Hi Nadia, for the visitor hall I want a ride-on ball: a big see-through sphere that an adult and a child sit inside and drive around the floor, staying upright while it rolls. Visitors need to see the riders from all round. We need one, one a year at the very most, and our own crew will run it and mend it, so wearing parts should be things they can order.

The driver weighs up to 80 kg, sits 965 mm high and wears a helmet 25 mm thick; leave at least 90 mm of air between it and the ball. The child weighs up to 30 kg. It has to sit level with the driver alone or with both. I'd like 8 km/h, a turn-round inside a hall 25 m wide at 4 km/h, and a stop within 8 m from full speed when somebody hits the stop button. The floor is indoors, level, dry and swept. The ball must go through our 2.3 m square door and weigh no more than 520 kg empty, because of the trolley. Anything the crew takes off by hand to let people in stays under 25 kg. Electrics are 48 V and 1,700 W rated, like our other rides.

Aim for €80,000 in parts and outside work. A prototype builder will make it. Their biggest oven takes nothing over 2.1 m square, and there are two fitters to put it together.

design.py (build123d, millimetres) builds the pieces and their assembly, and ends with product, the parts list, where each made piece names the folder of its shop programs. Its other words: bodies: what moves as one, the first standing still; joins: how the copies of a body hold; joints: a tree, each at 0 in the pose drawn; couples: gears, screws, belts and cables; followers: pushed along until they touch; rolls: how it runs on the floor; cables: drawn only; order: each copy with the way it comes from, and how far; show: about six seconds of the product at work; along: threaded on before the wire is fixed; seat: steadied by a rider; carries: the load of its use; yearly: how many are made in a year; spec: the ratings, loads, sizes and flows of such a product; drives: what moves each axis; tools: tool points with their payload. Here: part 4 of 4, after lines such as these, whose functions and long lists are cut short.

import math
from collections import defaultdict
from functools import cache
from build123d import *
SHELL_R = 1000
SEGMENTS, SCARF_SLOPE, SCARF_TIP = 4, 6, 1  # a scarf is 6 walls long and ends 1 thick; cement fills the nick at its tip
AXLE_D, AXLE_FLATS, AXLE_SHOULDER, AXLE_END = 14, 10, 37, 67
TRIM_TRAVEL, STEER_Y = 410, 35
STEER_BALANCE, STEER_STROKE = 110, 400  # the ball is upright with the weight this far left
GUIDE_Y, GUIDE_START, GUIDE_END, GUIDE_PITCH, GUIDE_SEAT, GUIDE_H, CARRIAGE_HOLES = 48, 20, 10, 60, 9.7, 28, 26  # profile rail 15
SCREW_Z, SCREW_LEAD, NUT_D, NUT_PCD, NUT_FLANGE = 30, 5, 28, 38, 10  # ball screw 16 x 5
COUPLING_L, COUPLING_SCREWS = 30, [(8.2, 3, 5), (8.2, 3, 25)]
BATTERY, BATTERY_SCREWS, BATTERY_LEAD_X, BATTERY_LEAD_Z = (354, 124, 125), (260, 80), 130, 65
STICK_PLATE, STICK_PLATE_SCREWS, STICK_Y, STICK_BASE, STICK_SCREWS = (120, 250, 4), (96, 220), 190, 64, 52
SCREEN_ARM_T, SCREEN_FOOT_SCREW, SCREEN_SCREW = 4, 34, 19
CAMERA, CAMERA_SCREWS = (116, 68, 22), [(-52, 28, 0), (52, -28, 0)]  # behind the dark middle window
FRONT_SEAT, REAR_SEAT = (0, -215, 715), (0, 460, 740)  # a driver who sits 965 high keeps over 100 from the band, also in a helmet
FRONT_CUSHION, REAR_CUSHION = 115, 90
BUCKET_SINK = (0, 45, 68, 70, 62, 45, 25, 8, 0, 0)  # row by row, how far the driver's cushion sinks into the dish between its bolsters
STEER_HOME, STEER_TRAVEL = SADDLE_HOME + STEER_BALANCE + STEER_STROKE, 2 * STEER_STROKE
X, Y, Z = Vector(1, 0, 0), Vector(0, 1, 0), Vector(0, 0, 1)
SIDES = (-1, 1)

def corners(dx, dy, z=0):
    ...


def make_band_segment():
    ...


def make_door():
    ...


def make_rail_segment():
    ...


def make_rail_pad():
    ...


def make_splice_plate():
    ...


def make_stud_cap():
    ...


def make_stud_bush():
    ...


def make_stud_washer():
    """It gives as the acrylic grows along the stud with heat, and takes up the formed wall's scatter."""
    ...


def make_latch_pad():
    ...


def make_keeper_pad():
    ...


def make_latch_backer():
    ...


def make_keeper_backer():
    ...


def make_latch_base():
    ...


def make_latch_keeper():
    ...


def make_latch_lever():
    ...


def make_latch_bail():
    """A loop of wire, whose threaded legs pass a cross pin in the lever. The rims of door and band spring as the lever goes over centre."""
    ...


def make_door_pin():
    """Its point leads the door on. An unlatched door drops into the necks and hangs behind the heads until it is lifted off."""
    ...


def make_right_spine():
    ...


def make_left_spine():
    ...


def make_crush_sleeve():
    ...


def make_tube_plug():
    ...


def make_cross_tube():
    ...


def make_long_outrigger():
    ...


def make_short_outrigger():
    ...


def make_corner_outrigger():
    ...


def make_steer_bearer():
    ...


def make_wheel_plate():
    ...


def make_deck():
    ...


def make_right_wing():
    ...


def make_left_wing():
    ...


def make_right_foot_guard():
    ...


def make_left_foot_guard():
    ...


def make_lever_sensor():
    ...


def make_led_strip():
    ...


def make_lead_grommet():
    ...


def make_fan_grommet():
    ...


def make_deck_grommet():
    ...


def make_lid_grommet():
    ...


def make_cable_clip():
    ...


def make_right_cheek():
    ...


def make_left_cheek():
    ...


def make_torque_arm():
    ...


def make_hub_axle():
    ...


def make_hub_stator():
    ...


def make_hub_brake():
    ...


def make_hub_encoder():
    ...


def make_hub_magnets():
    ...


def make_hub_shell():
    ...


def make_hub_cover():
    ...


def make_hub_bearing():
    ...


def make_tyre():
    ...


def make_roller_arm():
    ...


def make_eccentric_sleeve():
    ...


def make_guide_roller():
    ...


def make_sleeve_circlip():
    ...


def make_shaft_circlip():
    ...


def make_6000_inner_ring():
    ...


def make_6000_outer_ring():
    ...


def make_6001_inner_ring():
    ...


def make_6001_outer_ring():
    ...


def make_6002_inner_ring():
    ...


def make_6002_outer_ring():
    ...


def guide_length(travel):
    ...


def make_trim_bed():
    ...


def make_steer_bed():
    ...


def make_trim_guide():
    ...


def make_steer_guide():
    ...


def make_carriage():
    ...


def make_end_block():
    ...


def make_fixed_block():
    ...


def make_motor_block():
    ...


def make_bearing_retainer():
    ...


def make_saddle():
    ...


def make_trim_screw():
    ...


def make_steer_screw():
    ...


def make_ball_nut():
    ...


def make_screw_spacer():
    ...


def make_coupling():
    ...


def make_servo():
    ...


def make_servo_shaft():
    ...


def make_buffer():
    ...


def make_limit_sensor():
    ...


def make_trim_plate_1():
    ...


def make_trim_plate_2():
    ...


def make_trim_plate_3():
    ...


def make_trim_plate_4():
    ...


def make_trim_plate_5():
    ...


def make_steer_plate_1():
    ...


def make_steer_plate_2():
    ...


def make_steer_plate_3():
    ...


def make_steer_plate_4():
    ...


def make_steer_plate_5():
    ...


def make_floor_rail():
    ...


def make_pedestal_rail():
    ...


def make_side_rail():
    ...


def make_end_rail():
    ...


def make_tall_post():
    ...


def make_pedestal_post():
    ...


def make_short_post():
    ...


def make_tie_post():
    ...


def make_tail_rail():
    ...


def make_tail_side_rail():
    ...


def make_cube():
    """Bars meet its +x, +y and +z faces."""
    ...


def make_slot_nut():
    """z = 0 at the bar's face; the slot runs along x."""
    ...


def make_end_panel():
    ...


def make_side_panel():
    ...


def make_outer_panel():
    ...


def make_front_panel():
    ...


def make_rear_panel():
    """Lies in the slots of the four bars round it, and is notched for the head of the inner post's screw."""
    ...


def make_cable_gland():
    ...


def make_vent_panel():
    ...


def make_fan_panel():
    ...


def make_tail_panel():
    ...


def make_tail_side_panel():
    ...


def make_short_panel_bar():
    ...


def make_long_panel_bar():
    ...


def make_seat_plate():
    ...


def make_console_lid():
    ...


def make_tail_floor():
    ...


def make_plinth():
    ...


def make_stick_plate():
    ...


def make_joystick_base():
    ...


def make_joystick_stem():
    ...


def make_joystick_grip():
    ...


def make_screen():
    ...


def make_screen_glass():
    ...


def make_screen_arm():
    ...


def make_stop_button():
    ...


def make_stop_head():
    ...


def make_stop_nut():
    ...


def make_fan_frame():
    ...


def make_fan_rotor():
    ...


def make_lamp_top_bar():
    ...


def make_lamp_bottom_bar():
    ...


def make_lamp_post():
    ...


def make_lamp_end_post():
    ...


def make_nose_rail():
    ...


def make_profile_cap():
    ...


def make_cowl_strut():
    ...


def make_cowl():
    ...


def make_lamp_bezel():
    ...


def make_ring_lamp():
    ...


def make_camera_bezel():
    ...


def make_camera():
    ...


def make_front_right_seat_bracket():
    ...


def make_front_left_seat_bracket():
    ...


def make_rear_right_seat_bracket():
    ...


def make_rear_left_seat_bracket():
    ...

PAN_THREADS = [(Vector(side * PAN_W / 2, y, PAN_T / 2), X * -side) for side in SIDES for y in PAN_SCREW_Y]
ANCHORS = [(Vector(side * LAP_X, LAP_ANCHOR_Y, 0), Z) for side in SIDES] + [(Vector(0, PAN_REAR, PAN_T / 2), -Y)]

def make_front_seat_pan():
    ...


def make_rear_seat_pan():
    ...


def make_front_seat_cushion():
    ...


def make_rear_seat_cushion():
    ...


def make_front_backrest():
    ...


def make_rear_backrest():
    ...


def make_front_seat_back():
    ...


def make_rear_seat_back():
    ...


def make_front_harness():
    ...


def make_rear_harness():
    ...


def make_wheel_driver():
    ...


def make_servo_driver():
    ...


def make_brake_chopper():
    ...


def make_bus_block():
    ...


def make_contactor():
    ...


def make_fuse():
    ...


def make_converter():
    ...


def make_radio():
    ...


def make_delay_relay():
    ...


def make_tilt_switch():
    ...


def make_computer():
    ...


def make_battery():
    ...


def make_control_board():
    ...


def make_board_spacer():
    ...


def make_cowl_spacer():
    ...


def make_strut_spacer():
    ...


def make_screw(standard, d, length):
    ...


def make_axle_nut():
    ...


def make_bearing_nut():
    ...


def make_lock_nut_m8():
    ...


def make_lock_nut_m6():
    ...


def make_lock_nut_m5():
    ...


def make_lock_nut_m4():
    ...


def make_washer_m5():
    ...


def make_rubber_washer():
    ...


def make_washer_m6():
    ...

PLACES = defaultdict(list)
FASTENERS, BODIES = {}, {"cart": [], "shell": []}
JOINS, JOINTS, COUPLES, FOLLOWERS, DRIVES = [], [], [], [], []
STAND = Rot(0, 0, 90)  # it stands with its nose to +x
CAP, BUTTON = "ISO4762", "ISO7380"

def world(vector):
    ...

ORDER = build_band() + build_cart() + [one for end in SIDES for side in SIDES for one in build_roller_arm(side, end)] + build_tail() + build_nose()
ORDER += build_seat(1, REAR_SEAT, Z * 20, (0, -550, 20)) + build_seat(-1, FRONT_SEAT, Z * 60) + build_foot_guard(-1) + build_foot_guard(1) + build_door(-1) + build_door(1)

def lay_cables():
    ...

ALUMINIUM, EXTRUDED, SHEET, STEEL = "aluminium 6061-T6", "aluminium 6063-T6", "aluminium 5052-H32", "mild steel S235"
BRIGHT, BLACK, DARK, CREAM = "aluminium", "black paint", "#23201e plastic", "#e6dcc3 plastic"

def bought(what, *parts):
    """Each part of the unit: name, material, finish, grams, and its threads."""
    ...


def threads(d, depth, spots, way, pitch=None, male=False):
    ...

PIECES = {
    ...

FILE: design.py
    **bought("brushless hub motor 9 inch, 48 V 350 W, 12 N m at 9 A, 30 N m peak, with solid tyre, encoder and 16 N m spring brake",
             ("Hub axle", "steel C45", "steel", 220, *[threads(AXLE_D, AXLE_END - AXLE_SHOULDER, [Z * way * AXLE_SHOULDER], Z * way, 1.5, True) for way in SIDES]),
             ("Hub stator", "electrical steel M400-50A", "copper", 1500), ("Hub brake", "steel C45", "blackened steel", 1400), ("Hub encoder", "PA6", "black plastic", 50),
             ("Hub magnets", "steel C45", "steel", 380), ("Hub shell", "aluminium A380", "chrome", 650), ("Hub cover", "aluminium A380", BRIGHT, 330),
             ("Hub bearing", "bearing steel 100Cr6", "steel", 40), ("Tyre", "rubber", "black rubber", 1300)),
    **{name: entry for slide, travel in (("Trim", TRIM_TRAVEL), ("Steer", STEER_TRAVEL)) for name, entry in {
        **bought(f"profile rail and carriage 15, standard, rail {guide_length(travel)} long", (f"{slide} guide", "hardened shaft steel", "steel", round(1.45 * guide_length(travel))),
                 (f"{slide} carriage", "hardened shaft steel", "steel", 180, threads(4, 5, corners(CARRIAGE_HOLES, CARRIAGE_HOLES, GUIDE_H), -Z))),
        **bought(f"ball screw and nut 16 x {SCREW_LEAD}, travel {travel}, 13.5 kN",
                 (f"{slide} screw", "hardened shaft steel", "steel", round(1.4 * (travel + 150)), threads(12, 14, [Z * 22], Z, 1, True)),
                 (f"{slide} ball nut", "hardened shaft steel", "steel", 220))}.items()},
    **bought("AC servo motor 40 mm, 48 V 100 W, 0.32 N m, 3000 rpm, with brake and absolute encoder", ("Servo", ALUMINIUM, BLACK, 680), ("Servo shaft", "steel C45", "steel", 18)),
    **bought("clamping jaw coupling 25 x 30, bores 8 and 10", ("Coupling", ALUMINIUM, BRIGHT, 28, threads(3, 8, [(x, -0.5, z) for x, _, z in COUPLING_SCREWS], -Y))),
    **bought("self-adhesive rubber buffer 10 x 10", ("Buffer", "rubber", "black rubber", 1)),
    **bought("flat inductive limit switch 12 V, 4 mm range, NC", ("Limit sensor", "PBT-GF30", "yellow plastic", 8)),
    **bought("photoelectric switch 12 V with background suppression, 20 to 100 mm, NPN", ("Lever sensor", "PBT-GF30", "black plastic", 20)),
    **bought("three-way cube connector for profile 30", ("Cube", "aluminium A380", "dark grey paint", 40)),
    **bought("T-slot nut for profile, slot 8, M8, slide-in, steel", ("Slot nut", STEEL, "zinc steel", 10, threads(8, 6, [Z * -2.2], -Z))),
    **bought("guarded case fan 80 mm, 12 V 2 W, 60 m3/h", ("Fan frame", "PBT-GF30", "black plastic", 55), ("Fan rotor", "PBT-GF30", "dark grey plastic", 30)),
    **bought("slim latching emergency stop switch for a 22 mm hole, 2 NC, 3 A", ("Stop button", "PA6", "yellow plastic", 40, threads(22, 20, [(0, 0, 0)], -Z, 1.5, True)),
             ("Stop head", "PA6", "red plastic", 15), ("Stop nut", "PA6", "black plastic", 2, threads(22, 6, [(0, 0, 0)], Z, 1.5))),
    **bought("three-axis Hall joystick 3.3 V, sprung to the centre, with trigger grip and brass inserts",
             ("Joystick base", "PA6-GF30", "black plastic", 210, threads(4, 9, corners(STICK_SCREWS, STICK_SCREWS), -Z)),
             ("Joystick stem", "steel C45", "blackened steel", 90), ("Joystick grip", "PA6-GF30", "black plastic", 190)),
    **bought("7 inch touch screen 12 V 6 W, with brass inserts", ("Screen", "ABS", "black plastic", 330, threads(4, 8, [X * side * SCREEN_SCREW for side in SIDES], Z)), ("Screen glass", "glass", "#27507a plastic", 35)),
    **bought("double-ball screen arm with clamp knob", ("Screen arm", "aluminium A380", BLACK, 380)),
    **bought("RGB ring lamp 72 mm, 12 V 4 W, with data input", ("Ring lamp", "PC", "#6f9bff plastic", 15)),
    **bought("stereo depth camera, USB, 5 V 3 W", ("Camera", ALUMINIUM, BLACK, 160, threads(3, 8, CAMERA_SCREWS, -Z))),
    **{name: entry for end, back in (("Front", "low"), ("Rear", "high")) for name, entry in {
        **bought(f"{back}-back bucket seat with side mounts M8", (f"{end} seat pan", STEEL, BLACK, 2400, *[threads(8, 20, [spot], way) for spot, way in PAN_THREADS + ANCHORS]),
                 (f"{end} seat cushion", "foam", CREAM, 1100), (f"{end} backrest", "foam", CREAM, 1500), (f"{end} seat back", "PP-GF30", "black plastic", 2500)),
        **bought(f"four-point harness for a {back}-back seat, bolt-in", (f"{end} harness", "fabric", "black fabric", 900))}.items()},
    **bought("lithium-ion battery 48 V 20 Ah, 50 A, 100 A peak, with fuse, protection board, thermistor, isolator and charging socket",
             ("Battery", ALUMINIUM, BLACK, 7500, threads(6, 12, corners(*BATTERY_SCREWS), Z))),
    **bought("brushless motor driver 48 V, phase current limit 12 A, CAN, with encoder input, isolated enable input and brake output", ("Wheel driver", ALUMINIUM, BLACK, 280)),
    **bought("servo driver 48 V 10 A, CAN, with isolated limit inputs and brake output", ("Servo driver", ALUMINIUM, BLACK, 260)),
    **bought("brake chopper with resistor, 56 V, 150 W, 1 kW peak", ("Brake chopper", ALUMINIUM, BRIGHT, 480)),
    **bought("two-pole distribution block 58 V 100 A, 7 ways with blade fuses 20 A, covered", ("Bus block", "PA6", "grey plastic", 230)),
    **bought("DC contactor 48 V 100 A with precharge, coil 12 V 3 W", ("Contactor", "PA6", "black plastic", 300)),
    **bought("three-way fuse box 58 V, slow fuses 50 A, 15 A and 5 A", ("Fuse", "PA6", "black plastic", 70)),
    **bought("safety relay 48 V DC 16 A, off-delay 6 s", ("Delay relay", "PA6", "yellow plastic", 150)),
    **bought("damped tilt switch 12 V 1 A, opens at 25 degrees any way", ("Tilt switch", "PA6", "black plastic", 50)),
    **bought("DC converter 48 V to 12 V, 10 A", ("Converter", ALUMINIUM, BRIGHT, 300)),
    **bought("radio stop receiver 868 MHz, 5 V", ("Radio", "ABS", "grey plastic", 30)),
    **bought("fanless computer 12 V 25 W with wireless link", ("Computer", ALUMINIUM, BLACK, 650)),
}


def placed(piece, name):
    return [STAND * place * piece for place in PLACES[name]]


if __name__ == "__main__":
    assembly = Compound(children=[
        *placed(make_band_segment(), "Band segment"),  # Band segment
        *placed(make_rail_segment(), "Rail segment"),  # Rail segment
        *placed(make_rail_pad(), "Rail pad"),  # Rail pad
        *placed(make_stud_bush(), "Stud bush"),  # Stud bush
        *placed(make_stud_washer(), "Stud washer"),  # Stud washer
        *placed(make_stud_cap(), "Stud cap"),  # Stud cap
        *placed(make_splice_plate(), "Splice plate"),  # Splice plate
        *placed(make_right_spine(), "Right spine"),  # Right spine
        *placed(make_cross_tube(), "Cross tube"),  # Cross tube
        *placed(make_left_spine(), "Left spine"),  # Left spine
        *placed(make_corner_outrigger(), "Corner outrigger"),  # Corner outrigger
        *placed(make_short_outrigger(), "Short outrigger"),  # Short outrigger
        *placed(make_long_outrigger(), "Long outrigger"),  # Long outrigger
        *placed(make_wheel_plate(), "Wheel plate"),  # Wheel plate
        *placed(make_steer_bearer(), "Steer bearer"),  # Steer bearer
        *placed(make_tube_plug(), "Tube plug"),  # Tube plug
        *placed(make_crush_sleeve(), "Crush sleeve"),  # Crush sleeve
        *placed(make_lead_grommet(), "Lead grommet"),  # Lead grommet
        *placed(make_deck(), "Deck"),  # Deck
        *placed(make_right_wing(), "Right wing"),  # Right wing
        *placed(make_left_wing(), "Left wing"),  # Left wing
        *placed(make_deck_grommet(), "Deck grommet"),  # Deck grommet
        *placed(make_cable_clip(), "Cable clip"),  # Cable clip
        *placed(make_led_strip(), "LED strip"),  # LED strip
        *placed(make_lever_sensor(), "Lever sensor"),  # Lever sensor
        *placed(make_trim_bed(), "Trim bed"),  # Trim bed
        *placed(make_trim_guide(), "Trim guide"),  # Trim guide
        *placed(make_carriage(), "Trim carriage"),  # Trim carriage
        *placed(make_saddle(), "Saddle"),  # Saddle
        *placed(make_trim_screw(), "Trim screw"),  # Trim screw
        *placed(make_ball_nut(), "Trim ball nut"),  # Trim ball nut
        *placed(make_end_block(), "End block"),  # End block
        *placed(make_shaft_circlip(), "Shaft circlip"),  # Shaft circlip
        *placed(make_buffer(), "Buffer"),  # Buffer
        *placed(make_6000_inner_ring(), "Bearing 6000 inner ring"),  # Bearing 6000 inner ring
        *placed(make_6000_outer_ring(), "Bearing 6000 outer ring"),  # Bearing 6000 outer ring
        *placed(make_fixed_block(), "Fixed block"),  # Fixed block
        *placed(make_6001_inner_ring(), "Bearing 6001 inner ring"),  # Bearing 6001 inner ring
        *placed(make_6001_outer_ring(), "Bearing 6001 outer ring"),  # Bearing 6001 outer ring
        *placed(make_bearing_retainer(), "Bearing retainer"),  # Bearing retainer
        *placed(make_screw_spacer(), "Screw spacer"),  # Screw spacer
        *placed(make_bearing_nut(), "Bearing nut"),  # Bearing nut
        *placed(make_coupling(), "Coupling"),  # Coupling
        *placed(make_servo(), "Servo"),  # Servo
        *placed(make_servo_shaft(), "Servo shaft"),  # Servo shaft
        *placed(make_motor_block(), "Motor block"),  # Motor block
        *placed(make_limit_sensor(), "Limit sensor"),  # Limit sensor
        *placed(make_trim_plate_1(), "Trim plate 1"),  # Trim plate 1
        *placed(make_trim_plate_2(), "Trim plate 2"),  # Trim plate 2
        *placed(make_trim_plate_3(), "Trim plate 3"),  # Trim plate 3
        *placed(make_trim_plate_4(), "Trim plate 4"),  # Trim plate 4
        *placed(make_trim_plate_5(), "Trim plate 5"),  # Trim plate 5
        *placed(make_wheel_driver(), "Wheel driver"),  # Wheel driver
        *placed(make_servo_driver(), "Servo driver"),  # Servo driver
        *placed(make_brake_chopper(), "Brake chopper"),  # Brake chopper
        *placed(make_bus_block(), "Bus block"),  # Bus block
        *placed(make_contactor(), "Contactor"),  # Contactor
        *placed(make_fuse(), "Fuse"),  # Fuse
        *placed(make_converter(), "Converter"),  # Converter
        *placed(make_radio(), "Radio"),  # Radio
        *placed(make_delay_relay(), "Delay relay"),  # Delay relay
        *placed(make_tilt_switch(), "Tilt switch"),  # Tilt switch
        *placed(make_board_spacer(), "Board spacer"),  # Board spacer
        *placed(make_control_board(), "Control board"),  # Control board
        *placed(make_floor_rail(), "Floor rail"),  # Floor rail
        *placed(make_cube(), "Cube"),  # Cube
        *placed(make_side_rail(), "Side rail"),  # Side rail
        *placed(make_tall_post(), "Tall post"),  # Tall post
        *placed(make_pedestal_post(), "Pedestal post"),  # Pedestal post
        *placed(make_front_panel(), "Front panel"),  # Front panel
        *placed(make_rear_panel(), "Rear panel"),  # Rear panel
        *placed(make_pedestal_rail(), "Pedestal rail"),  # Pedestal rail
        *placed(make_slot_nut(), "Slot nut"),  # Slot nut
        *placed(make_short_post(), "Short post"),  # Short post
        *placed(make_end_rail(), "End rail"),  # End rail
        *placed(make_tie_post(), "Tie post"),  # Tie post
        *placed(make_steer_bed(), "Steer bed"),  # Steer bed
        *placed(make_steer_guide(), "Steer guide"),  # Steer guide
        *placed(make_carriage(), "Steer carriage"),  # Steer carriage
        *placed(make_steer_screw(), "Steer screw"),  # Steer screw
        *placed(make_ball_nut(), "Steer ball nut"),  # Steer ball nut

        *placed(make_steer_plate_1(), "Steer plate 1"),  # Steer plate 1
        *placed(make_steer_plate_2(), "Steer plate 2"),  # Steer plate 2
        *placed(make_steer_plate_3(), "Steer plate 3"),  # Steer plate 3
        *placed(make_steer_plate_4(), "Steer plate 4"),  # Steer plate 4
        *placed(make_steer_plate_5(), "Steer plate 5"),  # Steer plate 5
        *placed(make_washer_m6(), "Washer M6"),  # Washer M6
        *placed(make_hub_stator(), "Hub stator"),  # Hub stator
        *placed(make_hub_axle(), "Hub axle"),  # Hub axle
        *placed(make_hub_brake(), "Hub brake"),  # Hub brake
        *placed(make_hub_encoder(), "Hub encoder"),  # Hub encoder
        *placed(make_hub_magnets(), "Hub magnets"),  # Hub magnets
        *placed(make_tyre(), "Tyre"),  # Tyre
        *placed(make_hub_shell(), "Hub shell"),  # Hub shell
        *placed(make_hub_cover(), "Hub cover"),  # Hub cover
        *placed(make_hub_bearing(), "Hub bearing"),  # Hub bearing
        *placed(make_right_cheek(), "Right cheek"),  # Right cheek
        *placed(make_torque_arm(), "Torque arm"),  # Torque arm
        *placed(make_lock_nut_m6(), "Lock nut M6"),  # Lock nut M6
        *placed(make_axle_nut(), "Axle nut"),  # Axle nut
        *placed(make_left_cheek(), "Left cheek"),  # Left cheek
        *placed(make_long_panel_bar(), "Long panel bar"),  # Long panel bar
        *placed(make_fan_panel(), "Fan panel"),  # Fan panel
        *placed(make_fan_grommet(), "Fan grommet"),  # Fan grommet
        *placed(make_fan_frame(), "Fan frame"),  # Fan frame
        *placed(make_fan_rotor(), "Fan rotor"),  # Fan rotor
        *placed(make_short_panel_bar(), "Short panel bar"),  # Short panel bar
        *placed(make_outer_panel(), "Outer panel"),  # Outer panel
        *placed(make_side_panel(), "Side panel"),  # Side panel
        *placed(make_vent_panel(), "Vent panel"),  # Vent panel
        *placed(make_end_panel(), "End panel"),  # End panel
        *placed(make_cable_gland(), "Cable gland"),  # Cable gland
        *placed(make_stop_head(), "Stop head"),  # Stop head
        *placed(make_stop_button(), "Stop button"),  # Stop button
        *placed(make_stop_nut(), "Stop nut"),  # Stop nut
        *placed(make_seat_plate(), "Seat plate"),  # Seat plate
        *placed(make_joystick_stem(), "Joystick stem"),  # Joystick stem
        *placed(make_joystick_grip(), "Joystick grip"),  # Joystick grip
        *placed(make_stick_plate(), "Stick plate"),  # Stick plate
        *placed(make_joystick_base(), "Joystick base"),  # Joystick base
        *placed(make_console_lid(), "Console lid"),  # Console lid
        *placed(make_computer(), "Computer"),  # Computer
        *placed(make_lid_grommet(), "Lid grommet"),  # Lid grommet
        *placed(make_plinth(), "Plinth"),  # Plinth
        *placed(make_screen(), "Screen"),  # Screen
        *placed(make_screen_glass(), "Screen glass"),  # Screen glass
        *placed(make_screen_arm(), "Screen arm"),  # Screen arm
        *placed(make_front_right_seat_bracket(), "Front right seat bracket"),  # Front right seat bracket
        *placed(make_front_left_seat_bracket(), "Front left seat bracket"),  # Front left seat bracket
        *placed(make_lock_nut_m8(), "Lock nut M8"),  # Lock nut M8
        *placed(make_rear_right_seat_bracket(), "Rear right seat bracket"),  # Rear right seat bracket
        *placed(make_rear_left_seat_bracket(), "Rear left seat bracket"),  # Rear left seat bracket
        *placed(make_roller_arm(), "Roller arm"),  # Roller arm
        *placed(make_guide_roller(), "Guide roller"),  # Guide roller
        *placed(make_6002_inner_ring(), "Bearing 6002 inner ring"),  # Bearing 6002 inner ring
        *placed(make_6002_outer_ring(), "Bearing 6002 outer ring"),  # Bearing 6002 outer ring
        *placed(make_eccentric_sleeve(), "Eccentric sleeve"),  # Eccentric sleeve
        *placed(make_sleeve_circlip(), "Sleeve circlip"),  # Sleeve circlip
        *placed(make_tail_rail(), "Tail rail"),  # Tail rail
        *placed(make_tail_side_rail(), "Tail side rail"),  # Tail side rail
        *placed(make_tail_floor(), "Tail floor"),  # Tail floor
        *placed(make_tail_panel(), "Tail panel"),  # Tail panel
        *placed(make_tail_side_panel(), "Tail side panel"),  # Tail side panel
        *placed(make_battery(), "Battery"),  # Battery
        *placed(make_lamp_bottom_bar(), "Lamp bottom bar"),  # Lamp bottom bar
        *placed(make_lamp_post(), "Lamp post"),  # Lamp post
        *placed(make_lamp_end_post(), "Lamp end post"),  # Lamp end post
        *placed(make_lamp_bezel(), "Lamp bezel"),  # Lamp bezel
        *placed(make_ring_lamp(), "Ring lamp"),  # Ring lamp
        *placed(make_camera_bezel(), "Camera bezel"),  # Camera bezel
        *placed(make_camera(), "Camera"),  # Camera
        *placed(make_lamp_top_bar(), "Lamp top bar"),  # Lamp top bar
        *placed(make_nose_rail(), "Nose rail"),  # Nose rail
        *placed(make_strut_spacer(), "Strut spacer"),  # Strut spacer
        *placed(make_cowl_strut(), "Cowl strut"),  # Cowl strut
        *placed(make_lock_nut_m5(), "Lock nut M5"),  # Lock nut M5
        *placed(make_cowl_spacer(), "Cowl spacer"),  # Cowl spacer
        *placed(make_rubber_washer(), "Rubber washer"),  # Rubber washer
        *placed(make_cowl(), "Cowl"),  # Cowl
        *placed(make_washer_m5(), "Washer M5"),  # Washer M5
        *placed(make_profile_cap(), "Profile cap"),  # Profile cap
        *placed(make_rear_seat_pan(), "Rear seat pan"),  # Rear seat pan
        *placed(make_rear_seat_cushion(), "Rear seat cushion"),  # Rear seat cushion
        *placed(make_rear_backrest(), "Rear backrest"),  # Rear backrest
        *placed(make_rear_seat_back(), "Rear seat back"),  # Rear seat back
        *placed(make_rear_harness(), "Rear harness"),  # Rear harness
        *placed(make_front_seat_pan(), "Front seat pan"),  # Front seat pan
        *placed(make_front_seat_cushion(), "Front seat cushion"),  # Front seat cushion
        *placed(make_front_backrest(), "Front backrest"),  # Front backrest
        *placed(make_front_seat_back(), "Front seat back"),  # Front seat back
        *placed(make_front_harness(), "Front harness"),  # Front harness
        *placed(make_right_foot_guard(), "Right foot guard"),  # Right foot guard
        *placed(make_left_foot_guard(), "Left foot guard"),  # Left foot guard
        *placed(make_door(), "Door"),  # Door
        *placed(make_latch_pad(), "Latch pad"),  # Latch pad
        *placed(make_door_pin(), "Door pin"),  # Door pin
        *placed(make_latch_lever(), "Latch lever"),  # Latch lever
        *placed(make_latch_bail(), "Latch bail"),  # Latch bail
        *placed(make_latch_keeper(), "Latch keeper"),  # Latch keeper
        *placed(make_latch_base(), "Latch base"),  # Latch base
        *placed(make_latch_backer(), "Latch backer"),  # Latch backer
        *placed(make_keeper_pad(), "Keeper pad"),  # Keeper pad
        *placed(make_keeper_backer(), "Keeper backer"),  # Keeper backer
        *placed(make_lock_nut_m4(), "Lock nut M4"),  # Lock nut M4
        *placed(make_screw(CAP, 10, 40), "Cap screw M10x40"),  # Cap screw M10x40
        *placed(make_screw(BUTTON, 8, 16), "Button screw M8x16"),  # Button screw M8x16
        *placed(make_screw(BUTTON, 5, 10), "Button screw M5x10"),  # Button screw M5x10
        *placed(make_screw(BUTTON, 5, 12), "Button screw M5x12"),  # Button screw M5x12
        *placed(make_screw(CAP, 6, 16), "Cap screw M6x16"),  # Cap screw M6x16
        *placed(make_screw(CAP, 4, 16), "Cap screw M4x16"),  # Cap screw M4x16
        *placed(make_screw(CAP, 4, 20), "Cap screw M4x20"),  # Cap screw M4x20
        *placed(make_screw(CAP, 5, 20), "Cap screw M5x20"),  # Cap screw M5x20
        *placed(make_screw(BUTTON, 5, 50), "Button screw M5x50"),  # Button screw M5x50
        *placed(make_screw(CAP, 4, 12), "Cap screw M4x12"),  # Cap screw M4x12
        *placed(make_screw(CAP, 3, 10), "Cap screw M3x10"),  # Cap screw M3x10
        *placed(make_screw(CAP, 3, 12), "Cap screw M3x12"),  # Cap screw M3x12
        *placed(make_screw(CAP, 8, 120), "Cap screw M8x120"),  # Cap screw M8x120
        *placed(make_screw(BUTTON, 6, 12), "Button screw M6x12"),  # Button screw M6x12
        *placed(make_screw(BUTTON, 4, 8), "Button screw M4x8"),  # Button screw M4x8
        *placed(make_screw(CAP, 3, 14), "Cap screw M3x14"),  # Cap screw M3x14
        *placed(make_screw(CAP, 3, 16), "Cap screw M3x16"),  # Cap screw M3x16
        *placed(make_screw(BUTTON, 8, 20), "Button screw M8x20"),  # Button screw M8x20
        *placed(make_screw(BUTTON, 8, 50), "Button screw M8x50"),  # Button screw M8x50
        *placed(make_screw(BUTTON, 8, 45), "Button screw M8x45"),  # Button screw M8x45
        *placed(make_screw(CAP, 6, 55), "Cap screw M6x55"),  # Cap screw M6x55
        *placed(make_screw(BUTTON, 6, 20), "Button screw M6x20"),  # Button screw M6x20
        *placed(make_screw(CAP, 8, 14), "Cap screw M8x14"),  # Cap screw M8x14
        *placed(make_screw(BUTTON, 4, 10), "Button screw M4x10"),  # Button screw M4x10
        *placed(make_screw(BUTTON, 4, 30), "Button screw M4x30"),  # Button screw M4x30
        *placed(make_screw(BUTTON, 8, 12), "Button screw M8x12"),  # Button screw M8x12
        *placed(make_screw(BUTTON, 4, 12), "Button screw M4x12"),  # Button screw M4x12
        *placed(make_screw(BUTTON, 4, 45), "Button screw M4x45"),  # Button screw M4x45
        *placed(make_screw(CAP, 8, 60), "Cap screw M8x60"),  # Cap screw M8x60
        *placed(make_screw(CAP, 6, 50), "Cap screw M6x50"),  # Cap screw M6x50
        *placed(make_screw(CAP, 6, 60), "Cap screw M6x60"),  # Cap screw M6x60
        *placed(make_screw(BUTTON, 5, 35), "Button screw M5x35"),  # Button screw M5x35
        *placed(make_screw(BUTTON, 5, 55), "Button screw M5x55"),  # Button screw M5x55
        *placed(make_screw(CAP, 5, 70), "Cap screw M5x70"),  # Cap screw M5x70
        *placed(make_screw(BUTTON, 5, 45), "Button screw M5x45"),  # Button screw M5x45
        *placed(make_screw(BUTTON, 5, 30), "Button screw M5x30"),  # Button screw M5x30
    ])

product = {
    "name": "Two-seat spherical ride-on vehicle",
    "yearly": 1,
    "pieces": PIECES,
    "bodies": BODIES,
    "joins": JOINS,
    "joints": JOINTS,
    "couples": COUPLES,
    "followers": FOLLOWERS,
    "drives": DRIVES,
    # The ball also leans, and so runs in a curve; it is upright with the steering weight 110 to the left. The joystick asks for a lean of up to 6 degrees,
    # which the control board holds by its inertial sensor: with half the stroke at a crawl, and all of it at 5 km/h. Where the whole stroke can't hold
    # the curve asked for, the board slows the wheels until it can. Under load the stud caps meet the floor at 12 degrees, just beyond the whole stroke at rest.
    # The laden cart is a pendulum of 126 kg m that climbs the rails: 9 degrees at the 7 N m a wheel of ordinary driving, 16 at the rated torque,
    # and 21 at the drivers' limit or on the brakes, with a first swing to 35. Here the ball rolls upright and straight, and the cart stays level
    "rolls": {"along": world(-Y), "wheels": [["shell", *[f"Band segment-{k + 1}" for k in range(SEGMENTS)]]], "driven_by": "shell"},
    "tools": [{"on": "Rear seat pan-1", "at": world(Vector(REAR_SEAT) + (0, -150, REAR_CUSHION - max(BUCKET_SINK))), "payload_kg": 80},
              {"on": "Front seat pan-1", "at": world(Vector(FRONT_SEAT) + (0, -150, FRONT_CUSHION)), "payload_kg": 30}],
    "seat": "Rear seat cushion-1",  # the trim weight stands forward to balance the driver; without one it must run back, or the nose sinks 12 degrees
    "carries": [{"on": ["Rear seat pan-1"], "newtons": 800}, {"on": ["Front seat pan-1"], "newtons": 300}],
    # Every cable has its return core.
    # 48 V, 26 A rated and 38 A for seconds, on 6 mm2 silicone cores: battery > fuse 50 A > contactor > bus block > on 1.5 mm2, each way fused at 20 A:
    # four wheel drivers (9.5 A each at the peak), the brake chopper and the delay relay's trigger.
    # 48 V, 14 A for seconds: battery > fuse 15 A > delay relay > two servo drivers.
    # 12 V, 10 A: battery > fuse 5 A > converter > computer (with screen and camera) and control board (3 A: fans, lamps, strips, lever sensors, limit switches, contactor coil).
    # 5 V and 3.3 V, 0.1 A: regulators on the control board > microcontroller, inertial sensor, CAN transceiver, joystick and radio. No two of its plugs are alike.
    # Each hub motor's phases, encoder and brake reach its wheel driver in one cable through the axle; each servo's likewise reach its servo driver,
    # which also reads its slide's two limit switches; a branch of the lever sensors' harness brings their 12 V to its limit socket.
    # CAN runs from the board through the six drivers, and the last one terminates it.
    # One contact of the stop button, the tilt switch and the radio stop's transistor lie in series with the contactor's coil; the button's other contact tells the board.
    # A second pair in the CAN cable, which the servo drivers only pass on, lays the four wheel drivers' enable inputs across that coil: the rolling motors keep the opened bus alive.
    # Contactor and enable cut the wheels at once and their brakes fall in; the delay relay cuts the weights 6 s later, so the ball is steered until it stands.
    # The brakes slip at 16 N m a wheel, where locked wheels would carry the riders round: 0.7 m to a stop from 3 km/h, 6.4 m in 5.3 s from 10 km/h.
    # They hold a slope of 4.4 degrees, as steep as the drivers' limit can climb. The battery's isolator is the main switch.
    # After each boarding the ball creeps one turn at 2 N m a wheel, and drives on only while both lever sensors count four shut levers a turn.
    "cables": lay_cables(),
    "order": ORDER,  # the cables are laid before the seat plate and the lid go on
    "show": [{"light": True, "seconds": 0.5},
             {"move": {"trim weight": 260, "steer weight": -STEER_BALANCE, "joystick.tilt": 12}, "seconds": 1.3},
             {"move": {"shell": 100, "steer weight": -STEER_BALANCE - STEER_STROKE}, "seconds": 2},
             {"move": {"shell": 0, "steer weight": -STEER_BALANCE, "joystick.tilt": -12}, "seconds": 2},
             {"move": {"trim weight": 0, "steer weight": 0, "joystick.tilt": 0}, "seconds": 1.3}],
    "spec": {"size": [2 * SHELL_R] * 3, "grams": 465000, "volts": 48, "watts": 1700},
}
